**Cabinet delivery robot for hospital meals**

**Who and why**
- Public hospitals buy it by tender. Porters push heavy meal trolleys between kitchen and wards.
- We need a delivery robot: a low base that drives under a free-standing two-door food cabinet, lifts it, carries it and sets it down. Staff then load or empty the cabinet while the base works elsewhere.

**Load**
- 100 kg of goods in four GN 1/1 trays (530 x 325 mm, 65 mm deep), 25 kg each.
- Hot meals. The inside must wipe clean and suit food contact (EC 1935/2004).

**Building**
- With cabinet: at most 780 mm wide, 850 mm long and 1,200 mm high while travelling.
- Turns on the spot within a 1.1 m circle.
- Base and empty cabinet together: at most 130 kg.
- Ramps of 1 in 12 (about 5°), also freshly mopped. Lift sills of 10 mm.
- Spilt soup or mop water must not reach the electrics.

**Duty**
- At least 0.9 m/s on the level.
- 8 hours on one charge.
- Staff nudge parked cabinets: the base must still pick one up when it stands 10 mm out of place.

**People**
- It shares corridors with patients and visitors: ISO 3691-4, with emergency stops to ISO 13850.
- Nobody can open the cabinet on the way. Once it is set down, anyone can, by hand.

**Service**
- The hospital's own technician changes the battery with hand tools in 10 minutes, and reaches the lift's drive without scrapping parts.

**Commercial**
- 300 robots a year, each one base and one cabinet.
- Tender price: at most €15,000 each. Tooling has to pay back at this volume.

**Design reasoning**

## What the ward asks of wheels and lift

I allot 60 kg to the cabinet, so the lift carries 160 kg plus its own platform of about 10 kg: 170 × 9.81 = 1.67 kN. Summing the pieces gives an estimated 52 kg for the base and 63 kg for the cabinet, 3 kg over its share, so a laden robot weighs about 215 kg, or 2.1 kN.

On a 5° ramp it needs 183 N to climb and about 42 N to roll (2 %), together 225 N. On a mopped floor with friction 0.3, the driven wheels must then carry 225 / 0.3 = 750 N.

## Fitting under the cabinet

The cabinet is 700 mm square, so its corners sweep only a 965 mm circle. The base turns with its load, and there is no turntable.

The base is 510 x 680 mm. It passes between the legs' collars with 23 mm each side. Lowered, its pad stands 273 mm above the floor, 6 mm under the cabinet's frame and cones. The lift rises 50 mm: 16 mm to reach the cross tubes, then 34 mm with the feet off the floor.

Two cones under the cabinet, 38 mm wide and 12 mm at the tip, enter sockets in the platform. They capture (38 − 12) / 2 = 13 mm of error.

## The choices that shape the base

| Question | Option | Result at the brief's limits |
|---|---|---|
| Grip | Sprung drive wheels | The springs must press with 750 N. The base alone weighs 510 N, so they would lift it. |
| | Six wheels on a rigid frame | A dip takes the load off the driven pair. |
| | **Rocker joining each drive wheel to its rear castor** | The grip follows the load, without springs. |
| Lift | Scissor, 300 mm arms, 50 mm high when down | Its screw pulls 1.67 / tan 9.6° = 9.9 kN, and it fills the middle of the base. |
| | Four screws, four motors | Three more motors and drives to pay for and keep in step. |
| | **Four screws, one motor, one belt** | 0.42 kN a screw; the middle stays free for the computer. |
| Covers | Injection moulding | A €100,000 shell tool would add €333 to each robot in the first year. |
| | **Vacuum forming** | Cheap tools, at the cost of routing every opening. |

## Rockers and drive wheels

The rocker's pivot lies 92 mm behind the axle and the rear castor 250 mm behind it. With the load over the axle, the driven wheels take 250/342 × 158/250 = 46 % of the weight. Laden that is 970 N, which grips with about 290 N on a wet floor against the 225 N needed.

The rocker swings 5° each way, which is 15 mm at the wheel against the line of the castors. Rubber buffers end the swing.

The goods must stay ahead of the pivots, or the front castors go light. A stop on each shelf therefore puts a tray that is pushed home over the axle. With nothing ahead of it, the tray could slide 124 mm forward and take too much weight off the driven wheels. A second stop leaves it 5 mm on a shelf and 10 mm on the floor.

Each wheel needs 225 × 0.084 / 2 = 9.5 N m on the ramp. A 200 W motor with a 25:1 gearbox gives 0.64 × 25 × 0.94 = 15 N m. Two 6204 bearings carry the wheel; the tyre's centre lies 3 mm outside the outer bearing's centre, so the gearbox only turns the axle. Spring-applied brakes hold the robot without power.

## Lift

A 200 W motor with a 10:1 gearbox drives four Tr16 x 4 screws through a 15 mm wide toothed belt. At 33 % screw efficiency it lifts 0.64 × 10 × 0.94 × 0.33 × 2π / 0.004 = 3.1 kN against 1.67 kN. Below 50 % efficiency a screw at rest doesn't run back, so the lift has no brake; whether shaking on the way lets it creep is to be tested. The full stroke takes 2.5 s at 20 mm/s.

Four 16 mm posts in ball bushes take the side loads. A sheet guard covers the gap beneath the platform.

## Keeping soup off the boards

A rubber pad seals the lift plate. A ledge under it reaches 8 mm past an 8 mm kerb round the lift's opening, so liquid drips outside the kerb. The deck drains through the front and rear recesses, and the circuit boards are still to be varnished. From below, the tyres can throw mop water through the 80 mm wide gaps that the belly pan leaves for the drive motors. They also rise 30 mm above the main plate through open notches, and can throw it over the electronics there. Splash guards must close off both; the model has none yet.

## Cabinet

Three shelves and the floor carry one tray each. The tightest way in is 80 mm high, between the top shelf's front stop and the latch holder; a 65 mm tray passes. On the floor a fixed front stop would be in the way of wiping. There a stainless strap lies under the tray, hooks over the rear stop and turns up in front; it lifts out. The lining is stainless steel bedded in sealant, with a ramp over the sill for wiping out, and 25 mm of foam stands behind the walls.

Skin and door leaves are aluminium. Steel of the same thickness would add 16 kg and use up the 130 kg limit.

If a laden cabinet rocks on to two feet, each takes about 80 kg. Feet for 60 kg would be overloaded, so they are bought for 100 kg.

Three spring pins in the platform serve a solenoid bolt for each door, so the cabinet needs no battery. With a cabinet aboard, the robot drives only when both bolts report that they are through their keepers. Set down, the cabinet is dead and its push latches open by hand.

## Materials and processes at 300 a year

| Pieces | Material | Process | What it asks of the shape |
|---|---|---|---|
| Main plate, lift plate | aluminium 6061 | laser, mill, tap | flat plate, few set-ups |
| Rockers, clevises | aluminium 6061 | milling | one piece serves both sides |
| Axles, lift screws | steel C45 | turning | centres, run-outs |
| Lift nuts | phosphor bronze | turning | chamfered thread ends |
| Base covers, surround, roof | ABS | vacuum forming, routing | draft, round edges |
| Belly pan, pockets, brackets | aluminium 5052 | laser, bend | open corners |
| Underframe, legs | S235 tube | saw, weld | rivet holes drilled after welding |
| Lining, shelves | stainless 304 | laser, bend | one angle serves as runner, rib and stop |
| Pad, buffers | NBR | die cutting | flat sheet |

Motors, gearboxes, drives, battery, scanners, castors, hinges and latches are bought.

## Sensing, stopping and cables

Two laser scanners and four side sensors report to a safety controller, which picks their fields from speed and direction. The navigation computer can't change them.

The heads of two stop buttons on the rear wall reach 28 mm behind the cabinet's back, so they can be struck with the cabinet aboard.

Power cables run mainly on the left and signals on the right, with slack at the rockers and the platform. The charging leads lie in loops, so the rear panel can be laid aside. Like plugs stand side by side on the power board and could be swapped; each is keyed to its own socket, as some serve the stop buttons.

## Building and servicing

Castors, drive units and screws go on the main plate first. The four columns are levelled before the belt ties the screws together. Then come the belly pan, electronics, platform and covers. The cabinet is built separately.

The battery slides out to the rear behind three screws. Four rubber plugs pull out of the pad and bare the 16 screws that hold the lift plate, so belt and nuts are reached without peeling the pad.

## Check against the brief

| Target | Verdict |
|---|---|
| Size | Met: 700 wide, 728 long over the stop buttons, 1,058 high when lifted. To be checked again with the buttons asked for below: heads like the present ones on both sides of the cabinet would make 700 + 2 × 40.5 = 781 mm, 1 mm too wide, so they must be sunk into it |
| Turning circle 1.1 m | Met: 965 mm |
| 130 kg | Met by estimate: 115 kg, above my own 100 kg budget; to be weighed |
| Four trays, 100 kg | Trays fit; lift force met: 3.1 kN for (100 + 63 + 10) × 9.81 = 1.7 kN; shelves and frame to be load-tested |
| 0.9 m/s | 1.06 m/s at rated motor speed; to be tested laden |
| Ramp, wet | To be tested: 290 N of grip for 225 N by calculation with the trays pushed home. If all slide 10 mm forward, the weight moves 100 × 10 / 215 = 5 mm and leaves 285 N. Without the front stops it would move 100 × 124 / 215 = 58 mm and leave 223 N, too little. Downhill the weight shifts off the braked wheels: the grip and stopping distance there must be worked out, and the speed set by them |
| 10 mm sill | Missed on a wet floor: it needs a friction of about 0.65. A dry floor gives about 0.7; to be tested. Could the buyer lay 120 mm wedge strips at mopped sills? |
| 8 hours | 960 Wh / 118 W = 8.1 h when new, with no reserve; to be tested. Aged to 80 %, the battery gives 6.5 h: missed. It needs 118 × 8 / 0.8 = 1,180 Wh, a pack of 25 Ah |
| 10 mm docking error | Met in geometry: 13 mm, which leaves 3 mm for the base's own aim and a twisted cabinet. That aim must be worked out; to be tested with a laden cabinet |
| Spills, hot food, wiping clean, food contact | Missed as drawn: mop water can reach the electrics until splash guards are fitted and the boards varnished, and seams behind the spot-welded runners, ribs and stops can't be wiped and must be sealed. Then to be tested and certified |
| Locked on the way, free when parked | Free when parked: met. Locked on the way: missed if the power fails or a bystander turns the main switch off, since the bolts then draw in. The platform itself must throw and free them, through a rod that it pushes up while it carries the cabinet; the rod's way to the doors is to be worked out |
| ISO 3691-4, ISO 13850 | To be assessed |
| Battery in 10 minutes, lift drive access | Access met; time to be tested |
| €15,000, 300 a year | Not costed: the price, and the tools' payback at this volume, must be worked out before release. One lift motor, formed covers and shared pieces serve it |

Weak spots, all still open:

- The stop buttons sit 161 mm above the floor, far below hand height, and there is none at the front. An assessor may refuse this. More must stand at hand height on the cabinet, wired through a dock plug with more pins, and one on the base's front. Those on the cabinet must light up red only while it is aboard, since they are dead once it is set down. The model below has none of the changes asked for here or in the table, and all of them hold up its release.
- Scanners with safe outputs may be larger than the room I have given them. One must be chosen, and both ends of the base laid out round it, before the shell is tooled.
- The 6 mm over the pad leaves little for an uneven floor. Legs 6 mm longer would double it and still lift the feet 28 mm; the buyer must first say how uneven the floors are.

design.py (build123d, millimetres) builds the pieces and their assembly, and ends with product, the parts list, where each made piece names the folder of its shop programs. Its other words: bodies: what moves as one, the first standing still; joins: how the copies of a body hold; joints: a tree, each at 0 in the pose drawn; stops: copies that meet at the end of a range; couples: gears, screws, belts and cables; followers: pushed along until they touch; rolls: how it runs on the floor; cables: drawn only; order: each copy with the way it comes from, and how far; show: about six seconds of the product at work; along: threaded on before the wire is fixed; bends: pressed aside as the other moves; carries: the load of its use; yearly: how many are made in a year; spec: the ratings, loads, sizes and flows of such a product; drives: what moves each axis; tools: tool points with their payload. Part 1 of 5:

FILE: design.py
"""Cabinet delivery robot: an under-ride base that lifts and carries a two-door food cabinet."""

import math
from functools import cache

from build123d import *


SIDES = (-1, 1)
CLEAR = {3: 3.4, 4: 4.5, 5: 5.5, 6: 6.6, 8: 9}  # clearance holes, by thread
PITCH = {3: 0.5, 4: 0.7, 5: 0.8, 6: 1, 8: 1.25, 12: 1.75}
LEAD_IN = 0.5  # chamfer on bores, spigots and shaft ends
EDGE_BREAK = 0.3  # chamfer on cut edges that a hand meets


def corners(x, y):
    return [(a * x, b * y) for a in SIDES for b in SIDES]


def circle_of(d, count, start=0):
    return [(d / 2 * math.cos(a), d / 2 * math.sin(a)) for a in (math.radians(start + 360 * k / count) for k in range(count))]


# Covers of the base, in vacuum-formed ABS. An edge is (height of its bevel, angle from upright, lower radius, upper radius).
WALL, SEAM, GLUE_LINE = 2.5, 0.2, 0.1
SHELL_W, SHELL_R, SHELL_Z, SHELL_H = 510, 105, 52, 153.5
SHELL_L = 680
SHELL_DRAFT = 1.2
SHELL_EDGE = (12, 30, 6, 4)
SHELL_TOP = SHELL_Z + SHELL_H
DECK_Z = SHELL_TOP + SEAM
SHELL_OPENING = (410, 570, 55)
RECESS_W, RECESS_FLOOR_W, RECESS_Z, RECESS_BLEND = 256, 184, 188, 30
RECESS_BACK, RIM_Y = 250, 326  # the rear has a like recess
WINDOW_W, WINDOW_H, WINDOW_R, WINDOW_Z, WINDOW_SUNK = 84, 17, 6, 107, 0.5
WINDOW_LIP, WINDOW_T = 4, 2
SIDE_WINDOW_Y, SIDE_WINDOW_Z = 120, 157  # two like windows in each flank
SKIRT_IN, SKIRT_Z, SKIRT_H, SKIRT_DRAFT, SKIRT_EDGE = 4, 22, 32, 1.5, 6
DECK_IN, DECK_H, DECK_SLOPE, DECK_EDGE = 12, 7.5, 50, 4
KERB, KERB_H, KERB_SLOPE, KERB_BLEND = (344, 424, 20), 8, 30, 3  # keeps spills out of the opening for the lift
PLATFORM_W, PLATFORM_R, PLATFORM_Z, PLATFORM_H, PLATFORM_DRAFT = 470, 95, 217.5, 38, 3
PLATFORM_L, PLATFORM_PLAY = 620, 1
PLATFORM_EDGE = (13, 55, 12, 20)
DECK_GAP, SEAM_STRIP = 1.5, (8, 1)  # a rubber H-section closes the gap between the deck's halves: width and thickness of its lips
LINER_DEPTH, LINER_SLOPE, LINER_R, LINER_FLANGE = 15, 60, 40, (142, 16)  # its flange lies under the shell's rim and the deck
BAY_SEAL_W, BAY_SEAL_BACK = 10, 5  # stands on that flange, so far behind the deck's edge
PAD_W, PAD_R, PAD_T, MAT_T, MAT_IN = 324, 16, 12, 8, 4
PAD_L = 400
PAD_PLUG, PAD_PLUG_Y, PAD_PLUG_FIT = (48, 100, 12), 121, 0.2  # four plugs pull out and bare the screws of the lift plate
PAD_Z = PLATFORM_Z + PLATFORM_H - WALL
MAT_TOP = PAD_Z + PAD_T + MAT_T

# Chassis
PLATE_W, PLATE_L, PLATE_R, PLATE_T, PLATE_Z = 476, 646, 88, 10, 128
PLATE_TOP = PLATE_Z + PLATE_T
PAN_W, PAN_L, PAN_T, PAN_LIP, PAN_LIP_FROM = 190, 640, 2, 22, 172
PAN_Z = SKIRT_Z + WALL
PAN_GATE_W, PAN_GATE_Z = 80, 35  # the drive motors rise and fall here
HAND_HOLE, HAND_HOLES = (120, 100, 10), [(0, -75), (0, -235)]  # in the floor, under the sockets of motors and drives
PAN_SCREWS = corners(107, 190) + corners(107, 300)
SKIRT_SCREWS = corners(50, 155) + corners(50, 300)
CASTOR_HOLE, WHEEL_SLOT = 126, (54, 156, 8)
PILLAR_D, PILLAR_H, SPACER_H = 12, 65, 5
COVER_PILLARS = corners(220, 153) + corners(150, 298)
CABLE_SLOT, GROMMET_T, GROMMET_LIP = (22, 48, 6), 1.5, 2
CABLE_SLOTS = [(-78, -62), (78, -62), (-78, -232), (78, -232), (-64, 58), (109, 35)]
PANEL_Y, LEAD_X = 335, -60
LEAD_NOTCH = [(LEAD_X, PANEL_Y)]  # open, so that the charging leads come away with the rear panel

# Castors: the front pair is fast to the frame, the rear pair rides on the rockers
CASTOR_X, CASTOR_D, CASTOR_W, CASTOR_CROWN = 175, 65, 58, 14
CASTOR_Y, CASTOR_H, CASTOR_TRAIL, CASTOR_PLATE, CASTOR_RACE = 250, 88, 22, (96, 70, 4), 66
CASTOR_HOLE_X, CASTOR_HOLE_Y, RISER_W = 40, 25, 20
CASTORS, CASTOR_HOLES = corners(CASTOR_X, CASTOR_Y), corners(CASTOR_HOLE_X, CASTOR_HOLE_Y)
FRONT_CASTORS, REAR_CASTORS = CASTORS[::2], CASTORS[1::2]
RISER_H = PLATE_Z - CASTOR_H
CASTOR_WASHER = (6.4, 12, 1.6)

# On each side a rocker links the drive wheel to the rear castor, so the driven and braked wheels carry about half of the weight, empty
# or laden. Laden they grip with 700 N on a dry floor and 300 N on a wet one; a 5 degree ramp asks 225 N. The low pivot keeps that share under traction.
# Laden, the front castors stay down up to 1.8 m/s2; the controller allows 0.5, and backs at 0.3 m/s at most.
# Lengths along the axle count outward from the gearbox's face
WHEEL_D, TYRE_W, TYRE_T, TYRE_EDGE, TRACK = 168, 36, 12, 5, 420
AXLE_Z = WHEEL_D / 2
GEAR_X, ROCKER_T = 160, 25
ROCKER_X = GEAR_X + ROCKER_T / 2
FRAME_60, PILOT_D, SERVO_HOLES = 60, 50, circle_of(70, 4, 45)  # 60 mm servo flange: pilot 50, four M5 on 70
DRIVE_RATIO, DRIVE_GEAR_L, DRIVE_MOTOR_L, BRAKE_L, ENCODER_L = 25, 62, 56, 22, 17
MOTOR_NM, MOTOR_RPM, GEAR_YIELD = 0.64, 3000, 0.94
WHEEL_BEARING = (20, 47, 14)  # 6204
BEARING_AT = ROCKER_T + 1
BEARING_END = BEARING_AT + 2 * WHEEL_BEARING[2]
HOUSING_D, HOUSING_FLANGE, HOUSING_FLANGE_T, HOUSING_SPIGOT, HOUSING_BORE, HOUSING_LIP = 58, 84, 6, 6, 41, 5
BORE_CLIP = (49.5, 1.75, 1.85)  # DIN 472 for 47: groove, ring and groove's width
AXLE_CLIP, POST_CLIP = (19, 1.2, 1.3), (15.2, 1, 1.1)  # DIN 471 for 20 and 16
STUB_D, STUB_END, STUB_ROOT, AXLE_KEY, AXLE_KEY_AT = 14, -18, 21, (5, 20, 3), -4  # DIN 6885 key: width, length, depth in the shaft
AXLE_NECK, AXLE_FLANGE, AXLE_FLANGE_T, AXLE_PILOT, AXLE_PILOT_L = 26, 54, 7, 25, 4
WEB_AT, WEB_T, RIM_T = 67, 6, 6
WHEEL_HOLES, HUB_HOLES, HUB_HOLE_D = circle_of(40, 4, 45), circle_of(96, 6), 22
TYRE_AT = TRACK / 2 - GEAR_X
PIVOT_Y, PIVOT_Z, ROCKER_SWING = 92, 44, 5  # the wheel rises or falls 15 mm against the line of the castors
ROCKER_HUB, ROCKER_BOSS, ROCKER_DIP, ROCKER_TAIL = 34, 15, (105, 66), (CASTOR_Y - 39, CASTOR_Y + 33)
ROCKER_BUFFER, BUFFER_Y = (20, 30, 3), (-5, 243)  # over wheel and castor; they end the swing
PIVOT_D, PIVOT_BUSH, PIVOT_GROOVE, SET_SCREW_L = 12, (14, 12, 20, 1), (10, 4.15), 10  # flanged composite bush: outside, length, flange, wall
CHEEK_T, CHEEK_BOSS, CLEVIS_PLAY, CLEVIS_L, CLEVIS_BRIDGE = 10, 13, 0.1, 58, 28
CLEVIS_GAP, CLEVIS_H = ROCKER_T + 2 * (PIVOT_BUSH[3] + CLEVIS_PLAY), PLATE_Z - PIVOT_Z
CLEVIS_W = CLEVIS_GAP + 2 * CHEEK_T
CHEEKS = [s * (CLEVIS_GAP + CHEEK_T) / 2 for s in SIDES]
CLEVIS_HOLES, CLEVIS_THREAD = [(s * 13, y) for s in SIDES for y in (14, 44)], 14  # across, and behind the pivot
DOWEL, DOWEL_Y, DOWEL_FIT = (6, 20), (8, 50), 0.02  # ISO 2338, tight in the clevis and a slip fit in the main plate: they hold the wheel's toe within 0.1 degree
SHOE_T, SHOE_HOLES = 6, (-22, 22)
WHEEL_NOTCH, FLANGE_NOTCH = (187, 82), (183, 30)

# Lift; lengths along the screws count upward from the pulleys' hubs
STROKE, OVERRUN = 50, 2
SCREW_X, SCREW_Y, POST_Y = 125, 145, 85
LIFT_SCREWS, POSTS = corners(SCREW_X, SCREW_Y), corners(SCREW_X, POST_Y)
TR_D, TR_LEAD, TR_CORE, TR_ROOT_W = 16, 4, 11.5, 1.3  # ISO 2904 Tr16 x 4
NUT_BORE, NUT_MAJOR, NUT_ROOT_W = 12.2, 16.5, 1.6
TR_CHAMFER = 2.5  # at both ends of screw and nut it passes the thread's root, so no turn runs out in a feather edge
TOP_BEARING, FOOT_BEARING, SHIM = (12, 32, 10), (10, 26, 8), (12, 18, 1)  # 6201 and 6000, 37 apart, share the belt's pull; the 6201 takes the load
SEAT_FLANGE, SEAT_FLANGE_T, SEAT_D, SEAT_L, SEAT_BORE, SEAT_RELIEF = 58, TOP_BEARING[2], 40, 36, 22, 27
SEAT_HOLES = circle_of(49, 3, 90)
SLEEVE = (12.1, 15, SEAT_L - FOOT_BEARING[2])  # between the inner rings
SCREW_Z = PLATE_TOP + SEAT_FLANGE_T + SHIM[2]
JOURNAL_END = PLATE_TOP - SEAT_L - SCREW_Z
TAIL_THREAD, RELIEF_D, RELIEF_W = 11, 6.2, 2.15
PULLEY_TEETH, PULLEY_BORE, PULLEY_L, PULLEY_HUB, PULLEY_FLANGE, PULLEY_KEY, PULLEY_KEY_AT = 24, 12, 28, (27, 8), (42, 1.5), (4, 16, 2.5), 10
COLLAR_T, RUN_OUT, RUN_OUT_D, SCREW_TOP, CENTRE_D = 2, 6, 11, 113, 3
CENTRE_DEPTH = CENTRE_D / 2 / math.tan(math.radians(30))  # centre holes for the tailstock
THREAD_FROM = PULLEY_L + COLLAR_T + RUN_OUT
NUT_Z, NUT_L, NUT_D, NUT_FLANGE_T, COLUMN_D = 186, 24, 26, 6, 44
NUT_HOLES = circle_of(35, 3, 90)
FLOAT_HOLE, FLOAT_SINK = 5, (9, 4.5)  # each column finds its place over its screw before it is tightened to the lift plate
COLUMN_L = PAD_Z - NUT_Z - NUT_FLANGE_T
POST_D, POST_SEAT, BALL_BUSH = 16, 4, (28, 37, 48, 6)  # flanged ball bush: outside, length, flange and its thickness
BUSH_HOLES, BUSH_SINK, BUSH_SEAL = circle_of(38, 4, 45), 4.1, 0.03 * BALL_BUSH[0]
BUSH_TOP = PLATE_TOP + BALL_BUSH[3]
POST_Z = BUSH_TOP - BALL_BUSH[1] - STROKE - OVERRUN
POST_L = PAD_Z + POST_SEAT - POST_Z
BELT_PITCH, BELT_W, BELT_TEETH, BELT_BACK, BELT_LAND, BELT_TOOTH = 5, 15, 270, 1.17, 0.58, 1.9  # HTD 5M
PULLEY_R = PULLEY_TEETH * BELT_PITCH / (2 * math.pi)
BELT_Z = SCREW_Z + (PULLEY_HUB[1] + PULLEY_L) / 2
IDLER_D, IDLER_W, IDLER_BORE, IDLERS = 32, 18, 8.2, [(s * 54, -116) for s in SIDES]
IDLER_POST = BELT_Z - IDLER_W / 2 - 1 - PLATE_TOP
LIFT_RATIO, LIFT_GEAR_L, LIFT_MOTOR_L = 10, 44, 50
MOTOR_PLATE, MOTOR_SLOTS, MOTOR_SLOT_L, MOTOR_WINDOW = (70, 122, 6), corners(22, 48), 14, (64, 80, 5)
PACKER = (MOTOR_PLATE[0], 16, 6)  # keeps the encoder 6.5 mm off the belly pan
MOTOR_Z = PLATE_TOP + PACKER[2]
GUARD_W, GUARD_L, GUARD_H, GUARD_T, GUARD_LIP, GUARD_WING_LIP, GUARD_GAP = 312, 392, 90, 2, 21, 115, 3
GUARD_SCREWS = corners(90, GUARD_L / 2 - 12) + corners(GUARD_W / 2 - 12, 18) + corners(GUARD_W / 2 - 12, 100)
LEDGE, LEDGE_W, LEDGE_T = (360, 440, 20), 45, 1.5
GUARD_Z = PAD_Z - LEDGE_T
MAGNET_D, MAGNET_WAY, MAGNET_STRIKE = 10, 13, (18, 1)  # magnets under the platform cover pull on steel discs through the ledge
MAGNET_X, MAGNET_PITCH = (LEDGE[0] - MAGNET_STRIKE[0]) / 2, 124
COVER_MAGNETS = [(s * MAGNET_X, (k - 1.5) * MAGNET_PITCH) for s in SIDES for k in range(4)]
STOP_DISC, STOP_PLATE = (8.5, 40, 6), (17, BALL_BUSH[2], 3)  # bore, outside, thickness
CONE_Y, CONE_D, CONE_TIP, CONE_H, CONE_RIM = 165, 38, 12, 10, 1  # they capture 13 mm either way
SOCKET_D, SOCKET_SUNK, SOCKET_PLAY, SOCKET_FLOOR = 52, 6, 0.6, MAT_T - CONE_H - 1
SEAT_SWITCHES, SEAT_SWITCH_L = [(s * 70, s * 150) for s in SIDES], 40  # one under each cross tube
DOCK_AT, DOCK_HEAD, DOCK_L, DOCK_PINS, DOCK_PIN = (0, -120), (22, 5), 24, (0, 4, 8), (2, 1)  # spring pins feed the cabinet's door locks
DOCK_WAY, TARGET_D, TARGET_EAR, TARGET_HOLES = 32, 24, 4, (-18, 18)

# Electrics
BATTERY, BATTERY_Y, BATTERY_Z = (180, 255, 70), 61.5, 55
TRAY_W, TRAY_T, TRAY_FOOT, TRAY_STOP = 144, 1.5, 18, 52
SLIDE_STRIP, SLIDE_Y, SLIDE_Z = (240, 30, 2.5), 186, 77  # at both sides and on top they leave the battery 0.5 mm
PLUG_X, PLUG_Z, PLUG_HOLES, PLUG_WINDOW = -42, 26, (-18, 18), (22, 14)
DRIVE_BOX, DRIVE_Z, DRIVE_HOLES = (104, 62, 26), 66, (-44, 44)
DRIVE_SOCKETS = {"speed": -30, "bus": -16, "second bus": -2, "motor": 12, "supply": 26, "encoder": 40}
DRIVES = [(-1, -105), (1, -105), (-1, -250)]  # wall and place along it: left wheel, right wheel, lift
LIMIT_BOX, LIMIT_HOLES, LIMIT_SEAT = (28, 14, 8), (-8, 8), 4.8  # a stop disc passes 2 mm from their faces
LIMITS = [POST_Z - STOP_DISC[2] + 1, POST_Z + STROKE - 1]  # each switches 3 mm before its hard stop
SCANNER_Y, SCANNER_BODY, SCANNER_HEAD, SCANNER_HOLES = 306, (50, 50, 46), (40, 29), [(s * 32, 0) for s in SIDES]
SCANNER_WINDOW, SEAL_T = (53, 73), 2  # over the main plate: all of it lies between the recess's floor and the lowered platform
SIDE_SENSOR, SIDE_SENSOR_X, SIDE_SENSOR_FOOT = (38, 27, 2 * (SIDE_WINDOW_Z - PLATE_TOP)), 247, 14  # each sees 120 degrees; a pair covers a flank from leg to leg
SIDE_SENSOR_HOLES = [(s * 12, SIDE_SENSOR[1] + SIDE_SENSOR_FOOT / 2) for s in SIDES]  # along its face, and behind it
SAFETY_BOX, SAFETY_Y, SAFETY_HOLES = (90, 52, 36), -250, [(s * 52, 0) for s in SIDES]
CAMERA, CAMERA_Y, CAMERA_HOLES, BRACKET_T, BRACKET_LIP = (90, 25, 25), -308, (-35, 35), 2, 22
BRACKET_SCREWS = [(s * 40, CAMERA_Y + 14) for s in SIDES]
COMPUTER, COMPUTER_Y, COMPUTER_HOLES = (100, 100, 42), -12, corners(38, 56)
BOARD_T, BOARD_LIFT = 1.6, 8
POWER_BOARD, POWER_X, POWER_Y, POWER_HOLES = (280, 78), 15, 239, corners(135, 34) + [(0, -34), (0, 34)]
CONTROL_BOARD, CONTROL_Y, CONTROL_HOLES = (100, 70), 100, corners(45, 30)
CONTACTOR, CONTACTOR_AT, CONTACTOR_HOLES = (42, 48, 46), (-178, 266), (-31, 31)
ANTENNA_AT = (180, -262)
PANEL_W, PANEL_H, PANEL_T, PANEL_GAP = 200, 85, 3, 2
PANEL_SCREWS = (-85, 0, 85)
POCKET, POCKET_T, POCKET_X, POCKET_Y = (60, 54, 39.5), 2, 209, 198  # main switch on the left, key switch for the brakes on the right
POCKET_NUTS, POCKET_NUT_OUT = (-11, 11), 17
BUTTON_Z = PLATE_TOP + POCKET[1] / 2
BUTTON_HOLE, BUTTON_NOTCH = 22.3, (3.2, 12.95)  # IEC 60947-5-1 panel hole, and its notch's width and reach
STOP_X, STOP_Z, STOP_LEGEND = 128, 161, (60, 1.5)  # the stop buttons stand free on the rear wall, their heads behind the cabinet's back
SPEAKER, SPEAKER_AT, SPEAKER_HOLES, SPEAKER_EAR = (40, 14), (-178, -170), [(s * 24, 0) for s in SIDES], 8
CHARGE_Z, CHARGE_BLOCK, CHARGE_SCREWS, CHARGE_WINDOW = 90, (124, 40, 6), (-54, 54), (92, 24)
CONTACT, CONTACT_X, CONTACT_HOLES = (38, 26, 3), 24, (-10, 10)
BUFFER_X, BUFFER_D, BUFFER_L = 76, 20, 20  # squeezed 1.5 mm against the battery

# Cabinet
CAB_W, CAB_R, CAB_Z, CAB_H, ROOF_H = 700, 30, 288, 725, 11
PLINTH_H, PLINTH_EDGE, CAB_SEAM = 7, 6, 1  # plinth and roof meet skin and surround in seams of elastic sealant
SKIN_Z, SKIN_TOP = CAB_Z + PLINTH_H + CAB_SEAM, CAB_Z + CAB_H - CAB_SEAM
CAB_D = 700
ROOF_EDGE = (7.5, 60, 4, 20)
DOOR_W, DOOR_H, DOOR_R, DOOR_Z, DOOR_SEAM, DOOR_SUNK, DOOR_GAP, REVEAL = 612, 660, 20, 647, 2, 4.5, 3, 4
FRAME_W, FRAME_Z = 672, 279
LEG_X, LEG_W, LEG_R = 304, 45, 6  # the corners of EN 10219 tube 45 x 45 x 3
LEG_Y = 270
COLLAR_W, COLLAR_R, COLLAR_H, COLLAR_EDGE, RAIL_W, ARCH_H, ARCH_R = 52, 9, 33, 1.5, 36, 17, 8
FOOT_D, FOOT_TIP, FOOT_H = 35, 28, 17

# Inside the cabinet
TUBE, CROSS_TUBE, TUBE_R = (60, 25, 1.5), (60, 15, 2), 3
LEG_WALL, LEG_FLOOR, LEG_PLATE_T, FOOT_STUD = 3, 8, 12, 22
LEG_PLAY, STUD_HOLE = 1, 14.5  # room for the tube's tolerance, the weldment's and two coats of powder; the sharpest corner of the standard, R4.8, keeps 0.9 mm
LEG_Z = FOOT_H + LEG_FLOOR
FLOOR_Z = FRAME_Z + TUBE[1]
CROSS_Z = FLOOR_Z - CROSS_TUBE[1]
SKIN_T, FLOOR_T, FLOOR_LIP, FOAM_T = 1.5, 1, 9.5, 25
CEILING_Z = CAB_Z + CAB_H + ROOF_H - WALL - FOAM_T
INSIDE, LINING_T, LINING_LIP, JAMB_LIP = 298, 0.8, 22, 11
LINING_H = CEILING_Z - FLOOR_Z - 2 * FLOOR_T
LINING_Z = (CEILING_Z + FLOOR_Z) / 2
RIVET_D, RIVET_HOLE, RIVET_LINE, RIVET_ROW, SILL_ROW = 4, 4.1, 313, (-225, -75, 75, 225), (-75, 75)
TRAY_HOLE, RIVET_SLOT = 5, 6  # the frame is drilled once it is welded; wide holes in the trays and slots in the linings take up the rest
WALL_RIVETS = [(s * RIVET_LINE, y) for s in SIDES for y in RIVET_ROW] + [(x, RIVET_LINE) for x in RIVET_ROW]
SILL_RIVETS = [(x, -RIVET_LINE) for x in SILL_ROW]
SILL_RUN, SILL_FOOT = 40, 10
PLINTH_BLOCK, PLINTH_BLOCK_X = (40, FLOOR_Z - CAB_Z - WALL + 0.2, 6), 200  # pressed 0.2 mm into its glue
WALL_FOAM, ROOF_FOAM = (570, 676), (600, 600)
UPRIGHT_SEAM, CORNER_WALL, CORNER_LAP, CORNER_WEB, CORNER_ARC = 2, 1.6, 22, 20, 25  # skin and surround are bonded to a post behind each upright seam
CORNER_L = LINING_H - 1
LEAF_T, GASKET_W, GASKET_FOOT, GASKET_LIP, GASKET_GAP = 2.5, 6, 0.8, 0.5, 3.7  # the lip presses a door with 1 N, and folds down to 1.3 mm
SEAT_WALL = 2.7  # the sheet meets the tool first at the doors' seat, and thins least there
FLAP, FLAP_T = (10, 642, 2), 1
LEAF_BACK = -CAB_D / 2 + DOOR_SUNK + LEAF_T
JAMB_Y = LEAF_BACK + GASKET_GAP + SEAT_WALL + GLUE_LINE
JAMB_IN = DOOR_W / 2 - INSIDE
# The stainless pan grows much as the aluminium leaf does: 35 K inside bows a door 1.2 mm and lifts its ends 0.4 mm, within the seal's 1 mm.
DOOR_PAN, DOOR_PAN_X, DOOR_PAN_LIP, DOOR_PAN_WALL = (270, 632, 16), 138, 10, 0.5
HINGE_X, HINGE_Y, HINGE_Z, DOOR_SWING = 321, -338, 270, 110
HINGE_NECK, HINGE_T, HINGE_ARM, HINGE_PIN = (25, 32), 5, (5.5, 12.5), 4
HINGE_STUDS, HINGE_SCREWS = [(-36, s * 18) for s in SIDES], [(30, s * 18) for s in SIDES]
HINGE_BAR_W, HINGE_BAR_T, HINGE_NOTCH = 50, 4, (2 * HINGE_NECK[1] - 8, HINGE_T + 3)
LATCH_X, LATCH_Z, LATCH_D, LATCH_L, LATCH_GAP = 35, 935, 14, 60, 4
HOLDER_W, HOLDER_T, HOLDER_WING, HOLDER_HOLE, NUT_BAR = 170, 20, 18, 5.5, (324, 20, 5)  # the wide holes let the latches be set by 1.5 mm
LOCKS, LOCK_BODY, LOCK_EAR, LOCK_WAY = [(s * 130, -RIVET_LINE) for s in SIDES], (28, 22, 45), 3, 10
LOCK_HOLES, BOLT_D, BOLT_THROW = [(s * 22, 0) for s in SIDES], 8, 10
KEEPER, KEEPER_T, KEEPER_GAP, KEEPER_HOLE = (24, 24, 25), 1.5, 3.5, 9.4  # width, tongue, foot; the bolt's 0.7 mm of play is less than the push that frees a latch
LOCK_LEAD, LEAD_HOLE, LEAD_WAY = (326.5, DOCK_AT[1]), 8, 13  # the locks' cable rises in the right wall
SHELF_W, SHELF_D, SHELF_T, SHELF_LIP, SHELVES = 590, 570, 1, 18, (480, 650, 820)  # each takes a GN 1/1 tray, 530 x 325
RUNNER_L, RUNNER_W, RUNNER_T = 550, 20, 1
TRAY_HOME_Y = 165  # pushed home crosswise against its stop, a tray lies over the drive wheels, ahead of the rockers' pivots
TRAY_ROOM = 330  # between a tray's two stops
STRAP_W, STRAP_HOOK = 200, (6, 12)  # the hook's inner width and the length of its end


# ---------------------------------------------------------------- shared features

UP = (Align.CENTER, Align.CENTER, Align.MIN)
CUT = Mode.SUBTRACT


def disc(d, z0, z1, at=((0, 0),), mode=Mode.ADD):
    with Locations(*[(x, y, z0) for x, y in at]):
        Cylinder(d / 2, z1 - z0, align=UP, mode=mode)


def holes(d, at, z0=-300, z1=300):
    disc(d, z0, z1, at, CUT)


def cross_holes(d, at, along, depth):
    """Holes that start at the given points and run along a direction."""
    with Locations(*[Plane(p, z_dir=along) for p in at]):
        Cylinder(d / 2, depth, align=UP, mode=CUT)


def tapped(m, at, along, depth):
    """Blind tapped holes: the thread, and the core drill three pitches deeper."""
    cross_holes(m, at, along, depth)
    cross_holes(round(m - PITCH[m] + 0.01, 1), at, along, depth + 3 * PITCH[m])


def block(x0, x1, y0, y1, z0, z1, mode=Mode.ADD):
    with Locations(((x0 + x1) / 2, (y0 + y1) / 2, (z0 + z1) / 2)):
        Box(abs(x1 - x0), abs(y1 - y0), abs(z1 - z0), mode=mode)


def rounded(w, h, r, at=((0, 0),), plane=Plane.XY):
    with BuildSketch(plane) as sketch:
        with Locations(*at):
            RectangleRounded(w, h, r)
    return sketch.sketch


def slots(length, width, at=((0, 0),), plane=Plane.XY, turn=0):
    with BuildSketch(plane) as sketch:
        with Locations(*at):
            SlotOverall(length, width, rotation=turn)
    return sketch.sketch


def outline(*points, plane=Plane.XY):
    """A polygon of (x, y) corners; a third number rounds that corner."""
    with BuildSketch(plane) as sketch:
        Polygon(*[p[:2] for p in points], align=None)
        for x, y, r in [p for p in points if len(p) > 2 and p[2]]:
            fillet(sketch.vertices().sort_by_distance((x, y, 0))[0], r)
    return sketch.sketch


def half_section(*points):
    """The section of a turned piece from (diameter, z) corners; a third number chamfers that corner."""
    with BuildSketch(Plane.XZ) as sketch:
        Polygon(*[(p[0] / 2, p[1]) for p in points], align=None)
        for d, z, c in [p for p in points if len(p) > 2]:
            chamfer(sketch.vertices().sort_by_distance((d / 2, z, 0))[0], c)
    return sketch.sketch


def bent(plane, t, *line, r=None):
    """The section of bent sheet that lies t thick to the left of a line; bends have an inside radius of one thickness."""
    r, points = r or t, [Vector(p) for p in line]
    ways = [(b - a).normalized() for a, b in zip(points, points[1:])]
    near, far = [], []
    for p, a, b in zip(points, [ways[0], *ways], [*ways, ways[-1]]):
        q, turn = p + Vector(-a.Y - b.Y, a.X + b.X) * (t / (1 + a.dot(b))), a.cross(b).Z
        near.append((p.X, p.Y, r + t if turn > 0.01 else r if turn < -0.01 else 0))
        far.append((q.X, q.Y, r if turn > 0.01 else r + t if turn < -0.01 else 0))
    return outline(*near, *far[::-1], plane=plane)


def stretch(section, way, start, end, mode=Mode.ADD):
    """Extrudes a section that lies through the origin from start to end along a direction."""
    extrude(section.moved(Location(Vector(way) * start)), amount=end - start, dir=way, mode=mode)


X, Y, Z = (1, 0, 0), (0, 1, 0), (0, 0, 1)
DOWN = (0, 0, -1)


@cache
def dome(w, length, r, h, draft, edge):
    """The outer body of a formed cover: drafted sides, and a top edge that is a radius or a blended bevel."""
    with BuildPart() as body:
        if isinstance(edge, tuple):
            rise, angle, lower, upper = edge
            extrude(rounded(w, length, r), amount=h - rise, taper=draft)
            extrude(body.faces().sort_by(Axis.Z)[-1], amount=rise, taper=angle)
            fillet(body.edges().filter_by_position(Axis.Z, h - rise - 0.01, h - rise + 0.01), lower)
        else:
            extrude(rounded(w, length, r), amount=h, taper=draft)
            upper = edge
        fillet(body.edges().group_by(Axis.Z)[-1], upper)
    return body.part


def hollow(w, length, r, h, draft, edge, wall=WALL):
    """The room under a formed cover of even wall."""
    inset = wall / math.cos(math.radians(draft))
    if isinstance(edge, tuple):
        rise, angle, lower, upper = edge
        mean, half = math.radians(angle + draft) / 2, math.radians(angle - draft) / 2
        edge = (rise - wall + wall * math.sin(mean) / math.cos(half), angle, lower - wall, upper - wall)
    else:
        edge -= wall
    return dome(w - 2 * inset, length - 2 * inset, r - inset, h - wall, draft, edge)


# ---------------------------------------------------------------- covers of the base

SHELL = (SHELL_W, SHELL_L, SHELL_R, SHELL_H, SHELL_DRAFT, SHELL_EDGE)
SKIRT = (SHELL_W - 2 * SKIRT_IN, SHELL_L - 2 * SKIRT_IN, SHELL_R - SKIRT_IN, SKIRT_H, SKIRT_DRAFT, SKIRT_EDGE)
DECK = (SHELL_W - 2 * DECK_IN, SHELL_L - 2 * DECK_IN, SHELL_R - DECK_IN, DECK_H, DECK_SLOPE, DECK_EDGE)
PLATFORM = (PLATFORM_W, PLATFORM_L, PLATFORM_R, PLATFORM_H, PLATFORM_DRAFT, PLATFORM_EDGE)
ROOF = (CAB_W, CAB_D, CAB_R, ROOF_H, 2, ROOF_EDGE)
PLINTH = (CAB_W, CAB_D, CAB_R, PLINTH_H, 2, PLINTH_EDGE)
ROUTED = 4  # inside corners that the router leaves


def shell_opening():
    w, length, r = SHELL_OPENING
    x, y, bay = w / 2, length / 2, RECESS_W / 2 + 1
    rear = [(x, y, r), (bay, y, ROUTED), (bay, RIM_Y, ROUTED), (-bay, RIM_Y, ROUTED), (-bay, y, ROUTED), (-x, y, r)]
    return outline(*rear, *[(-u, -v, r) for u, v, r in rear])


def recess_notch():
    """The dip in the shell's rim, seen from the front."""
    low, top, x0, x1 = RECESS_Z - SHELL_Z, SHELL_H, RECESS_FLOOR_W / 2, RECESS_W / 2 - 6
    half = [(x0, low, RECESS_BLEND), (x1, top, RECESS_BLEND), (x1 + 20, top, 0), (x1 + 20, top + 20, 0)]
    return outline(*half, *[(-x, z, r) for x, z, r in half[::-1]])


def hatch():
    """The cut-out for the rear panel"""
    x, top = PANEL_W / 2 + PANEL_GAP, BATTERY_Z + PANEL_H + PANEL_GAP - SHELL_Z
    return outline((-x, -20), (x, -20), (x, top, 8), (-x, top, 8))


def window_slot():
    return rounded(WINDOW_W, WINDOW_H, WINDOW_R, [(0, WINDOW_Z - SHELL_Z)], Plane.XZ)


def side_windows():
    return rounded(WINDOW_W, WINDOW_H, WINDOW_R, [(s * SIDE_WINDOW_Y, SIDE_WINDOW_Z - SHELL_Z) for s in SIDES], Plane.YZ)


def pocket_mouth():
    """The opening for a switch's pocket"""
    return rounded(POCKET[0] - 6, POCKET[1] - 6, 8, [(POCKET_Y, BUTTON_Z - SHELL_Z)], Plane.YZ)


STOP_HOLES = [(s * STOP_X, SHELL_L / 2, STOP_Z - SHELL_Z) for s in SIDES]


def make_shell():
    with BuildPart() as shell:
        add(dome(*SHELL))
        add(hollow(*SHELL), mode=CUT)
        stretch(shell_opening(), Z, SHELL_H - WALL - 1, SHELL_H, CUT)
        for s in SIDES:
            stretch(Plane.XZ * recess_notch(), (0, s, 0), RIM_Y - 5, SHELL_L / 2, CUT)
            stretch(pocket_mouth(), (s, 0, 0), SHELL_W / 2 - 10, SHELL_W / 2, CUT)
            stretch(side_windows(), (s, 0, 0), SHELL_W / 2 - 10, SHELL_W / 2, CUT)
        cross_holes(BUTTON_HOLE, STOP_HOLES, (0, -1, 0), 10)
        stretch(Plane.XZ * hatch(), Y, SHELL_L / 2 - 10, SHELL_L / 2, CUT)
        stretch(window_slot(), Y, -SHELL_L / 2, -RIM_Y, CUT)
        holes(CLEAR[4], COVER_PILLARS)
    return shell.part


def make_window():
    with BuildPart() as window:  # clear sheet with a cold-mirror coat, which reflects daylight and passes the sensors' 850 nm
        extrude(rounded(WINDOW_W + 2 * WINDOW_LIP, WINDOW_H + 2 * WINDOW_LIP, WINDOW_R + WINDOW_LIP), amount=-WINDOW_T)
        extrude(rounded(WINDOW_W - 0.6, WINDOW_H - 0.6, WINDOW_R - 0.3), amount=WALL - WINDOW_SUNK)
    return window.part


CAMERA_EYES = (-25, 0, 25)


def make_camera_baffle():
    with BuildPart() as baffle:  # keeps the projector's glare on the window from the lenses
        extrude(rounded(CAMERA[0] - 10, CAMERA[2] - 5, WINDOW_R), amount=SEAL_T)
        holes(14, [(x, 0) for x in CAMERA_EYES])
    return baffle.part


def wheel_slots():
    return rounded(*WHEEL_SLOT, [(s * (TRACK / 2 + 2), 0) for s in SIDES])


def make_skirt():
    with BuildPart() as skirt:  # drawn bottom up
        add(dome(*SKIRT))
        add(hollow(*SKIRT), mode=CUT)
        holes(CASTOR_HOLE, corners(CASTOR_X, CASTOR_Y))
        extrude(wheel_slots(), amount=SKIRT_H, mode=CUT)
        holes(CLEAR[4], SKIRT_SCREWS)
    return skirt.part


def deck_opening():
    return rounded(GUARD_W + 2 * GUARD_GAP, GUARD_L + 2 * GUARD_GAP, ROUTED)


BAY_R = 10


def deck_bays():
    return rounded(RECESS_W, 200, BAY_R, [(0, s * (RECESS_BACK + 100)) for s in SIDES])


def boss(size, z, height, slope, upper, lower, at=(0, 0)):
    """Raises a formed boss with sloping walls on the top face of the part in hand, and blends both its edges."""
    part = extrude(rounded(*size, [at], Plane.XY.offset(z)), amount=height, taper=slope)
    part = fillet(part.edges().group_by(Axis.Z)[-1], upper)
    fillet(part.faces().filter_by(Plane.XY).sort_by(Axis.Z)[-2].inner_wires()[0].edges(), lower)


def grown_size(size, by):
    return [v + 2 * by for v in size[:2]] + [size[2] + by]


def deck_body(wall):
    """All that lies under the whole deck's outer face (wall 0) or under its inner face."""
    inset = wall * math.tan(math.radians(45 - KERB_SLOPE / 2))
    with BuildPart() as body:
        add(hollow(*DECK) if wall else dome(*DECK))
        boss(grown_size(KERB, -inset), DECK_H - wall, KERB_H, KERB_SLOPE, DECK_EDGE - wall, KERB_BLEND + wall)
    return body.part


def make_deck():
    with BuildPart() as deck:  # the right half; turned round it is the left one, and either slides out from under the lift plate
        add(deck_body(0))
        add(deck_body(WALL), mode=CUT)
        split(bisect_by=Plane.YZ.offset(DECK_GAP / 2))
        extrude(deck_opening(), amount=DECK_H + KERB_H, mode=CUT)
        extrude(deck_bays(), amount=DECK_H, mode=CUT)
        holes(CLEAR[4], COVER_PILLARS)
    return deck.part


def deck_line(wall):
    """The deck's section along its seam, so far under the outer face."""
    foot, z = KERB[1] / 2 - wall * math.tan(math.radians(45 - KERB_SLOPE / 2)), DECK_H - wall
    crest = foot - KERB_H * math.tan(math.radians(KERB_SLOPE))
    return [(GUARD_L / 2 + GUARD_GAP, z + KERB_H), (crest, z + KERB_H, DECK_EDGE - wall), (foot, z, KERB_BLEND + wall), (RECESS_BACK, z)]


def make_deck_strip():
    w, t = SEAM_STRIP
    with BuildPart() as strip:  # as it sits: the web is squeezed between the halves, and the lips grip their edges
        for upper, lower, half in ((0, WALL, DECK_GAP / 2 + 0.15), (-t, 0, w / 2), (WALL, WALL + t, w / 2)):
            stretch(outline(*deck_line(upper), *deck_line(lower)[::-1], plane=Plane.YZ), X, -half, half)
    return strip.part


LINER_TROUGH = (RECESS_FLOOR_W + 2 * LINER_DEPTH * math.tan(math.radians(LINER_SLOPE)), 150, LINER_R)
LINER_NOSE = [(99, RIM_Y + 8), (117, RIM_Y + 1), (LINER_FLANGE[0], RIM_Y + 1)]  # it follows the inside of the shell's bevel
SCANNER_WAY = SCANNER_HEAD[0] + 2


def liner_body(wall):
    """The trough of a recess (wall 0), or that and the liner round it; drawn bottom up, with its open end closed further out."""
    w, length, _ = LINER_TROUGH
    middle = RECESS_BACK + length / 2
    with BuildPart() as body:
        stretch(rounded(w + 70, length + 50, 10, [(0, middle)]), Z, -1, wall)
        boss(grown_size(LINER_TROUGH, wall * math.tan(math.radians(45 - LINER_SLOPE / 2))), wall, LINER_DEPTH, LINER_SLOPE, 20 + wall, 10 - wall, (0, middle))
    return body.part


def liner_outline():
    half = [*LINER_NOSE, (LINER_FLANGE[0], RECESS_BACK - LINER_FLANGE[1])]
    return outline(*half, *[(-x, y) for x, y in half[::-1]])


def make_recess_liner():
    with BuildPart() as liner:
        add(liner_body(WALL))
        add(liner_body(0), mode=CUT)
        stretch(liner_outline(), Z, 0, LINER_DEPTH + WALL, Mode.INTERSECT)
        holes(SCANNER_WAY, [(0, SCANNER_Y)])
    return liner.part


LINER_Z = SHELL_TOP - WALL - GLUE_LINE


def make_bay_seal():
    x, y, end, w, h = RECESS_W / 2 + 1, RECESS_BACK - BAY_SEAL_BACK, SHELL_OPENING[1] / 2, BAY_SEAL_W, DECK_Z + DECK_H - WALL - LINER_Z + 0.3
    half = [(x, y, 4), (x, end, 0), (x + w, end, 0), (x + w, y - w, 4 + w)]
    with BuildPart() as seal:  # as it sits between liner and deck, squeezed 29 % from 11 high; what runs off the deck drains out through the recess
        extrude(outline(*half, *[(-u, v, r) for u, v, r in half[::-1]]), amount=h, dir=Z)
        fillet([edge for edge in seal.edges().group_by(Axis.Z)[-1] if edge.center().Y < end - 1], 3)
        block(-SEAM_STRIP[0] / 2, SEAM_STRIP[0] / 2, y - w, y, h - SEAM_STRIP[1], h, CUT)  # dented by the deck's strip
    return seal.part


def make_scanner_seal():
    with BuildPart() as seal:  # squeezed between a scanner and its liner
        extrude(rounded(*SCANNER_BODY[:2], 6), amount=SEAL_T)
        holes(SCANNER_HEAD[0], [(0, 0)])
    return seal.part


def platform_opening():
    return rounded(PAD_W + 2 * PLATFORM_PLAY, PAD_L + 2 * PLATFORM_PLAY, PAD_R + PLATFORM_PLAY)


def make_platform_cover():
    with BuildPart() as cover:  # magnets hold it on its ledge; they let go when a finger is under its rim, and take it again
        add(dome(*PLATFORM))
        add(hollow(*PLATFORM), mode=CUT)
        extrude(platform_opening(), amount=PLATFORM_H, mode=CUT)
    return cover.part


BLOCK_SCREWS, BUFFERS = [(x, CHARGE_Z) for x in CHARGE_SCREWS], [(s * BUFFER_X, CHARGE_Z) for s in SIDES]


def make_rear_panel():
    with BuildPart() as panel:  # y is the height above the floor
        extrude(rounded(PANEL_W, PANEL_H, 6, [(0, BATTERY_Z + PANEL_H / 2)]), amount=PANEL_T)
        extrude(rounded(*CHARGE_WINDOW, 3, [(0, CHARGE_Z)]), amount=PANEL_T, mode=CUT)
        holes(CLEAR[4], [(x, PLATE_Z + PLATE_T / 2) for x in PANEL_SCREWS])
        holes(CLEAR[4], BLOCK_SCREWS)
        holes(CLEAR[6], BUFFERS)
    return panel.part


def make_switch_pocket():
    (w, h, depth), t = POCKET, POCKET_T
    x, y, relief = w / 2, h / 2, 2 * t + 0.5
    with BuildPart() as pocket:  # z = 0 is the front of its back wall; its switch can't be brushed in passing
        stretch(bent(Plane.XZ, t, (-x, depth), (-x, -t), (x, -t), (x, depth)), Y, relief - y, y - relief)
        stretch(bent(Plane.YZ, t, (-y, depth), (-y, -t), (y, -t), (y, depth)), X, relief - x, x - relief)
        holes(BUTTON_HOLE, [(0, 0)])
        block(-BUTTON_NOTCH[0] / 2, BUTTON_NOTCH[0] / 2, 0, BUTTON_NOTCH[1], -t, 0, CUT)
        cross_holes(CLINCH[4][0], [(u, -y, POCKET_NUT_OUT) for u in POCKET_NUTS], Y, t)
    return pocket.part


# ---------------------------------------------------------------- belt layout


def belt_runs(motor_y):
    """The belt's way, anticlockwise: for each wheel its centre, signed pitch radius, the heading on arrival, its wrap and the run after it."""
    back = -(IDLER_D / 2 + BELT_BACK)
    a, b, c, d = LIFT_SCREWS
    wheels = [(c, PULLEY_R), (d, PULLEY_R), (b, PULLEY_R), (a, PULLEY_R), (IDLERS[0], back), ((0, motor_y), PULLEY_R), (IDLERS[1], back)]
    runs = []
    for (p, r), (q, s) in zip(wheels, wheels[1:] + wheels[:1]):
        span = math.dist(p, q)
        runs.append((math.atan2(q[1] - p[1], q[0] - p[0]) - math.asin((s - r) / span), math.sqrt(span**2 - (s - r) ** 2)))
    return [(p, r, runs[k - 1][0], abs(r) * (math.copysign(1, r) * (runs[k][0] - runs[k - 1][0]) % math.tau), runs[k][1]) for k, (p, r) in enumerate(wheels)]


def tensioned():
    """Where the lift motor stands in its slots when the belt is taut."""
    near, far = -130, -170
    for _ in range(40):
        y = (near + far) / 2
        near, far = (y, far) if sum(w[3] + w[4] for w in belt_runs(y)) < BELT_TEETH * BELT_PITCH else (near, y)
    return y


MOTOR_Y = tensioned()
MOTOR_SEAT_Y = round(MOTOR_Y)
BELT = belt_runs(MOTOR_Y)


def on_belt(s, out):
    """The point s along the belt and so far outside its pitch line."""
    for (x, y), r, heading, wrap, run in BELT:
        if s <= wrap + run + 1e-6:
            a, on = heading + min(s, wrap) / r, max(s - wrap, 0)
            return x + (r + out) * math.sin(a) + on * math.cos(a), y - (r + out) * math.cos(a) + on * math.sin(a)
        s -= wrap + run


def pulley_phase(centre):
    """The small turn that brings a pulley's grooves under the belt's teeth."""
    s, step = 0, 360 / PULLEY_TEETH
    for at, r, heading, wrap, run in BELT:
        if at == centre:
            return (math.degrees(heading + (BELT_PITCH / 2 - s) / r) + step / 2) % step - step / 2
        s += wrap + run


# ---------------------------------------------------------------- chassis


def spread(centres, pattern):
    return [(x + u, y + v) for x, y in centres for u, v in pattern]


PIVOTS = [(s * ROCKER_X, PIVOT_Y) for s in SIDES]
CLEVIS_SCREWS, DOWELS = spread(PIVOTS, CLEVIS_HOLES), spread(PIVOTS, [(0, y) for y in DOWEL_Y])
CASTOR_SCREWS, REAR_CASTOR_SCREWS = spread(FRONT_CASTORS, CASTOR_HOLES), spread(REAR_CASTORS, CASTOR_HOLES)
BOARD_POSTS = spread([(POWER_X, POWER_Y)], POWER_HOLES) + spread([(0, CONTROL_Y)], CONTROL_HOLES)
COMPUTER_SCREWS = spread([(0, COMPUTER_Y)], COMPUTER_HOLES)
CONTACTOR_SCREWS = spread([CONTACTOR_AT], [(0, y) for y in CONTACTOR_HOLES])
SCANNERS = [(0, s * SCANNER_Y) for s in SIDES]
SIDE_SENSOR_SCREWS = [(s * (SIDE_SENSOR_X - v), y + u) for s, y in corners(1, SIDE_WINDOW_Y) for u, v in SIDE_SENSOR_HOLES]
UNIT_SCREWS = COMPUTER_SCREWS + CONTACTOR_SCREWS + spread(SCANNERS, SCANNER_HOLES) + SIDE_SENSOR_SCREWS + spread([(0, SAFETY_Y)], SAFETY_HOLES)
SPEAKER_SCREWS = spread([SPEAKER_AT], SPEAKER_HOLES)
POCKET_SCREWS = [(s * (POCKET_X + POCKET_NUT_OUT), POCKET_Y + u) for s in SIDES for u in POCKET_NUTS]
MOTOR_SCREWS = spread([(0, MOTOR_SEAT_Y)], MOTOR_SLOTS)
PLATE_THREADS = {3: BOARD_POSTS + SPEAKER_SCREWS,
                 4: spread(LIFT_SCREWS, SEAT_HOLES) + spread(POSTS, BUSH_HOLES) + UNIT_SCREWS + BRACKET_SCREWS,
                 5: PAN_SCREWS + MOTOR_SCREWS, 6: CASTOR_SCREWS + COVER_PILLARS, 8: IDLERS}
PLATE_HOLES = {4: POCKET_SCREWS, 6: CLEVIS_SCREWS}
PANEL_THREAD = 10


def plate_blank():
    x, y, (inner, half), (deep, gap), tongue = PLATE_W / 2, PLATE_L / 2, WHEEL_NOTCH, FLANGE_NOTCH, PANEL_W / 2
    notch = [(x, half, 5), (inner, half, 5), (inner, gap, 1.5), (deep, gap, 2)]
    side = [(x, -y, PLATE_R), *[(u, -v, r) for u, v, r in notch], *notch[::-1], (x, y, PLATE_R), (tongue, y, 5), (tongue, PANEL_Y, 5)]
    with BuildSketch() as blank:
        add(outline(*side, *[(-u, v, r) for u, v, r in side[::-1]]))
        add(rounded(*MOTOR_WINDOW, [(0, MOTOR_SEAT_Y)]), mode=CUT)
        add(rounded(*CABLE_SLOT, CABLE_SLOTS + LEAD_NOTCH), mode=CUT)
        with Locations(SPEAKER_AT):  # the speaker sounds downward
            Circle(SPEAKER[0] / 2 - 3, mode=CUT)
    return blank.sketch

def make_main_plate():
    with BuildPart() as plate:
        extrude(plate_blank(), amount=PLATE_T)
        holes(SEAT_D, LIFT_SCREWS)
        holes(BALL_BUSH[0], POSTS)
        holes(DOWEL[0] + DOWEL_FIT, DOWELS)
        for m, at in PLATE_THREADS.items():
            holes(m, at)
        for m, at in PLATE_HOLES.items():
            holes(CLEAR[m], at)
        tapped(4, [(x, PANEL_Y, PLATE_T / 2) for x in PANEL_SCREWS], (0, -1, 0), PANEL_THREAD)
    return plate.part


CLINCH = {3: (4.2, 6.3, 1.5), 4: (5.4, 7.9, 2)}  # clinch nuts, by thread: hole, body and its height


def make_belly_pan():
    x, h, end = PAN_W / 2, PLATE_Z - PAN_Z, PAN_L / 2
    with BuildPart() as pan:
        stretch(bent(Plane.XZ, PAN_T, (-x, h), (-x, 0), (x, 0), (x, h)), Y, -end, end)
        for s in SIDES:  # flanges at both ends; between them the walls bear on the main plate
            block(-x, x, s * (PAN_LIP_FROM - 3), s * end, h - 3 * PAN_T, h, CUT)
            span = sorted((s * PAN_LIP_FROM, s * end))
            stretch(bent(Plane.XZ, PAN_T, (x, h - 3 * PAN_T), (x, h - PAN_T), (x + PAN_LIP, h - PAN_T)), Y, *span)
            stretch(bent(Plane.XZ, PAN_T, (-x - PAN_LIP, h - PAN_T), (-x, h - PAN_T), (-x, h - 3 * PAN_T)), Y, *span)
        stretch(rounded(PAN_GATE_W, 2 * h, 8, [(0, PAN_GATE_Z - PAN_Z + h)], Plane.YZ), X, -x, x, CUT)
        extrude(rounded(*HAND_HOLE, HAND_HOLES), amount=PAN_T, mode=CUT)
        holes(CLEAR[5], PAN_SCREWS)
        holes(CLINCH[4][0], SKIRT_SCREWS)
        for s, y in DRIVES:
            cross_holes(CLEAR[4], [(s * x, y + u, DRIVE_Z - PAN_Z) for u in DRIVE_HOLES], (-s, 0, 0), PAN_T)
        cross_holes(CLINCH[3][0], [(x, POST_Y + u, z - PAN_Z) for z in LIMITS for u in LIMIT_HOLES], (-1, 0, 0), PAN_T)
    return pan.part


def make_battery_tray():
    x, low, t = TRAY_W / 2, PAN_Z + PAN_T - BATTERY_Z, TRAY_T
    with BuildPart() as tray:  # z = 0 is the battery's seat, y = 0 its stop
        stretch(bent(Plane.XZ, t, (-x - TRAY_FOOT, low), (t - x, low), (t - x, -t), (x - t, -t), (x - t, low), (x + TRAY_FOOT, low)), Y, 3 * t, BATTERY[1])
        stretch(bent(Plane.YZ, t, (-t, TRAY_STOP), (-t, -t), (3 * t, -t)), X, 4 * t - x, x - 4 * t)
        stretch(rounded(*PLUG_WINDOW, 2, [(PLUG_X, PLUG_Z)], Plane.XZ), Y, -t, 0, CUT)
        cross_holes(CLEAR[3], [(PLUG_X + u, -t, PLUG_Z) for u in PLUG_HOLES], Y, t)
    return tray.part


def make_battery_guide():
    length, w, t = SLIDE_STRIP
    with BuildPart() as strip:
        extrude(rounded(length, w, 3), amount=t)
    return strip.part


RISER_HOLES = [(0, s * CASTOR_HOLE_Y) for s in SIDES]


def make_castor_riser():
    with BuildPart() as riser:  # two stand on each front castor
        Box(RISER_W, CASTOR_PLATE[1], RISER_H)
        holes(CLEAR[6], RISER_HOLES)
    return riser.part


PILLAR_STUD, PILLAR_THREAD, PILLAR_NECK, FLATS = 9, 12, (4.6, 2), (10, 12)


def make_pillar():
    neck, neck_l = PILLAR_NECK
    with BuildPart() as pillar:
        revolve(half_section((0, -PILLAR_STUD), (6, -PILLAR_STUD, 0.7), (6, -neck_l), (neck, -neck_l), (neck, 0), (PILLAR_D, 0), (PILLAR_D, PILLAR_H, LEAD_IN), (0, PILLAR_H)))
        tapped(4, [(0, 0, PILLAR_H)], DOWN, PILLAR_THREAD)
        for s in SIDES:  # spanner flats
            block(s * FLATS[0] / 2, s * PILLAR_D, -PILLAR_D, PILLAR_D, PILLAR_H - FLATS[1], PILLAR_H, CUT)
    return pillar.part


def make_camera_bracket():
    with BuildPart() as bracket:  # z = 0 lies under the main plate, y = 0 behind the camera
        stretch(bent(Plane.YZ, BRACKET_T, (BRACKET_LIP, 0), (0, 0), (0, WINDOW_Z - PLATE_Z - 10)), X, -50, 50)
        holes(CLEAR[4], [(x, y - CAMERA_Y) for x, y in BRACKET_SCREWS])
        cross_holes(CLEAR[3], [(x / 2, 0, WINDOW_Z - PLATE_Z) for x in CAMERA_HOLES], Y, BRACKET_T)
    return bracket.part


def make_charge_block():
    w, h, t = CHARGE_BLOCK
    with BuildPart() as insulator:
        extrude(rounded(w, h, 5), amount=t)
        holes(CLEAR[4], [(x, 0) for x in CHARGE_SCREWS])
        holes(CLEAR[3], [(s * CONTACT_X + u, 0) for s in SIDES for u in CONTACT_HOLES])
    return insulator.part


def countersunk(m, at, z):
    """Through holes for ISO 10642 screws."""
    with Locations(*[(x, y, z) for x, y in at]):
        CounterSinkHole(CLEAR[m] / 2, 1.12 * m + 0.01, counter_sink_angle=90)


def make_charge_contact():
    w, h, t = CONTACT
    with BuildPart() as contact:
        extrude(rounded(w, h, 3), amount=t)
        countersunk(3, [(u, 0) for u in CONTACT_HOLES], t)
    return contact.part


def circuit_board(size, at):
    with BuildPart() as board:
        extrude(rounded(*size, 2), amount=BOARD_T)
        holes(3.2, at)
    return board.part


def make_power_board():
    return circuit_board(POWER_BOARD, POWER_HOLES)


def make_controller_board():
    return circuit_board(CONTROL_BOARD, CONTROL_HOLES)


# ---------------------------------------------------------------- drive wheels and suspension


PIVOT = (PIVOT_Y, PIVOT_Z - AXLE_Z)
SHOE_TOP = CASTOR_H + SHOE_T


def rocker_back(y):
    """The height of the rocker's back, which slopes so that it lands flat on a buffer."""
    tilt = math.radians(ROCKER_SWING)
    return PIVOT_Z + (CLEVIS_H - ROCKER_BUFFER[2]) / math.cos(tilt) - abs(y - PIVOT_Y) * math.tan(tilt)


def rocker_outline():
    """From under the gearbox round the pivot to the castor's seat, and back over the top, dipping under the clevis."""
    hub, boss, (start, end) = ROCKER_HUB, ROCKER_BOSS, ROCKER_TAIL
    belly = [(-hub, AXLE_Z - hub, 8), (hub, AXLE_Z - hub, 30), (PIVOT_Y - boss, PIVOT_Z - boss, boss), (PIVOT_Y + boss, PIVOT_Z - boss, boss), (start, SHOE_TOP, 8), (end, SHOE_TOP, 2)]
    back = [(end, rocker_back(end), 2), (start - 10, rocker_back(start - 10), 30), (*ROCKER_DIP, 40), (hub, rocker_back(hub), 20), (-hub, rocker_back(-hub), 8)]
    return outline(*[(y, z - AXLE_Z, r) for y, z, r in belly + back])


SHOE_TAPS = [(CASTOR_Y + y, SHOE_TOP - AXLE_Z, 0) for y in SHOE_HOLES]


def make_rocker():
    with BuildPart() as rocker:  # the axle at the origin; one piece serves both sides
        extrude(rocker_outline(), amount=ROCKER_T / 2, both=True)
        holes(PILOT_D, [(0, 0)])
        holes(PIVOT_BUSH[0], [PIVOT])
        chamfer(rocker.edges().filter_by(GeomType.CIRCLE).filter_by(lambda e: e.is_closed), LEAD_IN)
        holes(CLEAR[5], SERVO_HOLES)
        cross_holes(6, SHOE_TAPS, Y, PLATE_Z - SHOE_TOP)
    return rocker.part


def clevis_outline():
    boss, top = CHEEK_BOSS, CLEVIS_H  # its front edge stands back from the tyre
    return outline((-boss, -boss, 8), (boss, -boss, 8), (CLEVIS_L, top - CLEVIS_BRIDGE), (CLEVIS_L, top), (0, top), (0, 30, 20), (-boss, 2, 10))


CLEVIS_TAPS, CLEVIS_DOWELS = [(y, CLEVIS_H, x) for x, y in CLEVIS_HOLES], [(y, CLEVIS_H, 0) for y in DOWEL_Y]
SET_TAPS, DOWEL_DRILL = [(0, -CHEEK_BOSS, z) for z in CHEEKS], DOWEL[0] - 0.2


def make_clevis():
    with BuildPart() as clevis:  # the pivot lies on z, and y is upright; one piece serves both sides
        extrude(clevis_outline(), amount=CLEVIS_W / 2, both=True)
        holes(PIVOT_D, [(0, 0)])
        chamfer(clevis.edges().filter_by(GeomType.CIRCLE).filter_by(lambda e: e.is_closed), LEAD_IN)
        block(-CHEEK_BOSS, CLEVIS_L, -CHEEK_BOSS, CLEVIS_H - CLEVIS_BRIDGE, -CLEVIS_GAP / 2, CLEVIS_GAP / 2, CUT)
        tapped(6, CLEVIS_TAPS, (0, -1, 0), CLEVIS_THREAD)
        cross_holes(DOWEL[0] - DOWEL_FIT, CLEVIS_DOWELS, (0, -1, 0), DOWEL[1] / 2)
        cross_holes(DOWEL_DRILL, CLEVIS_DOWELS, (0, -1, 0), DOWEL[1] / 2 + 2)
        cross_holes(4, SET_TAPS, Y, CHEEK_BOSS)
    return clevis.part


PIN_D = PIVOT_D - 0.03  # f7


def make_pivot_pin():
    end, (groove, width) = CLEVIS_W / 2, PIVOT_GROOVE
    with BuildPart() as pin:
        revolve(half_section((0, -end), (PIN_D, -end, LEAD_IN), (PIN_D, end, LEAD_IN), (0, end)))
        for z in CHEEKS:  # a set screw bears in each groove
            revolve(half_section((groove, z - width / 2), (PIVOT_D, z - width / 2), (PIVOT_D, z + width / 2), (groove, z + width / 2)), mode=CUT)
    return pin.part


SHOE_SINKS = [(ROCKER_X - CASTOR_X, y) for y in SHOE_HOLES]


def make_castor_shoe():
    with BuildPart() as shoe:  # drawn bottom up; it joins a rear castor to its rocker
        extrude(rounded(*CASTOR_PLATE[:2], 6), amount=SHOE_T)
        holes(6, CASTOR_HOLES)
        countersunk(6, SHOE_SINKS, SHOE_T)
    return shoe.part


def make_rocker_buffer():
    w, length, t = ROCKER_BUFFER
    with BuildPart() as buffer:
        extrude(rounded(w, length, 3), amount=t)
    return buffer.part


def ring(bore, d, t, lead_in=0):
    with BuildPart() as part:
        disc(d, 0, t)
        holes(bore, [(0, 0)])
        if lead_in:
            chamfer(part.edges().filter_by(GeomType.CIRCLE), lead_in)
    return part.part
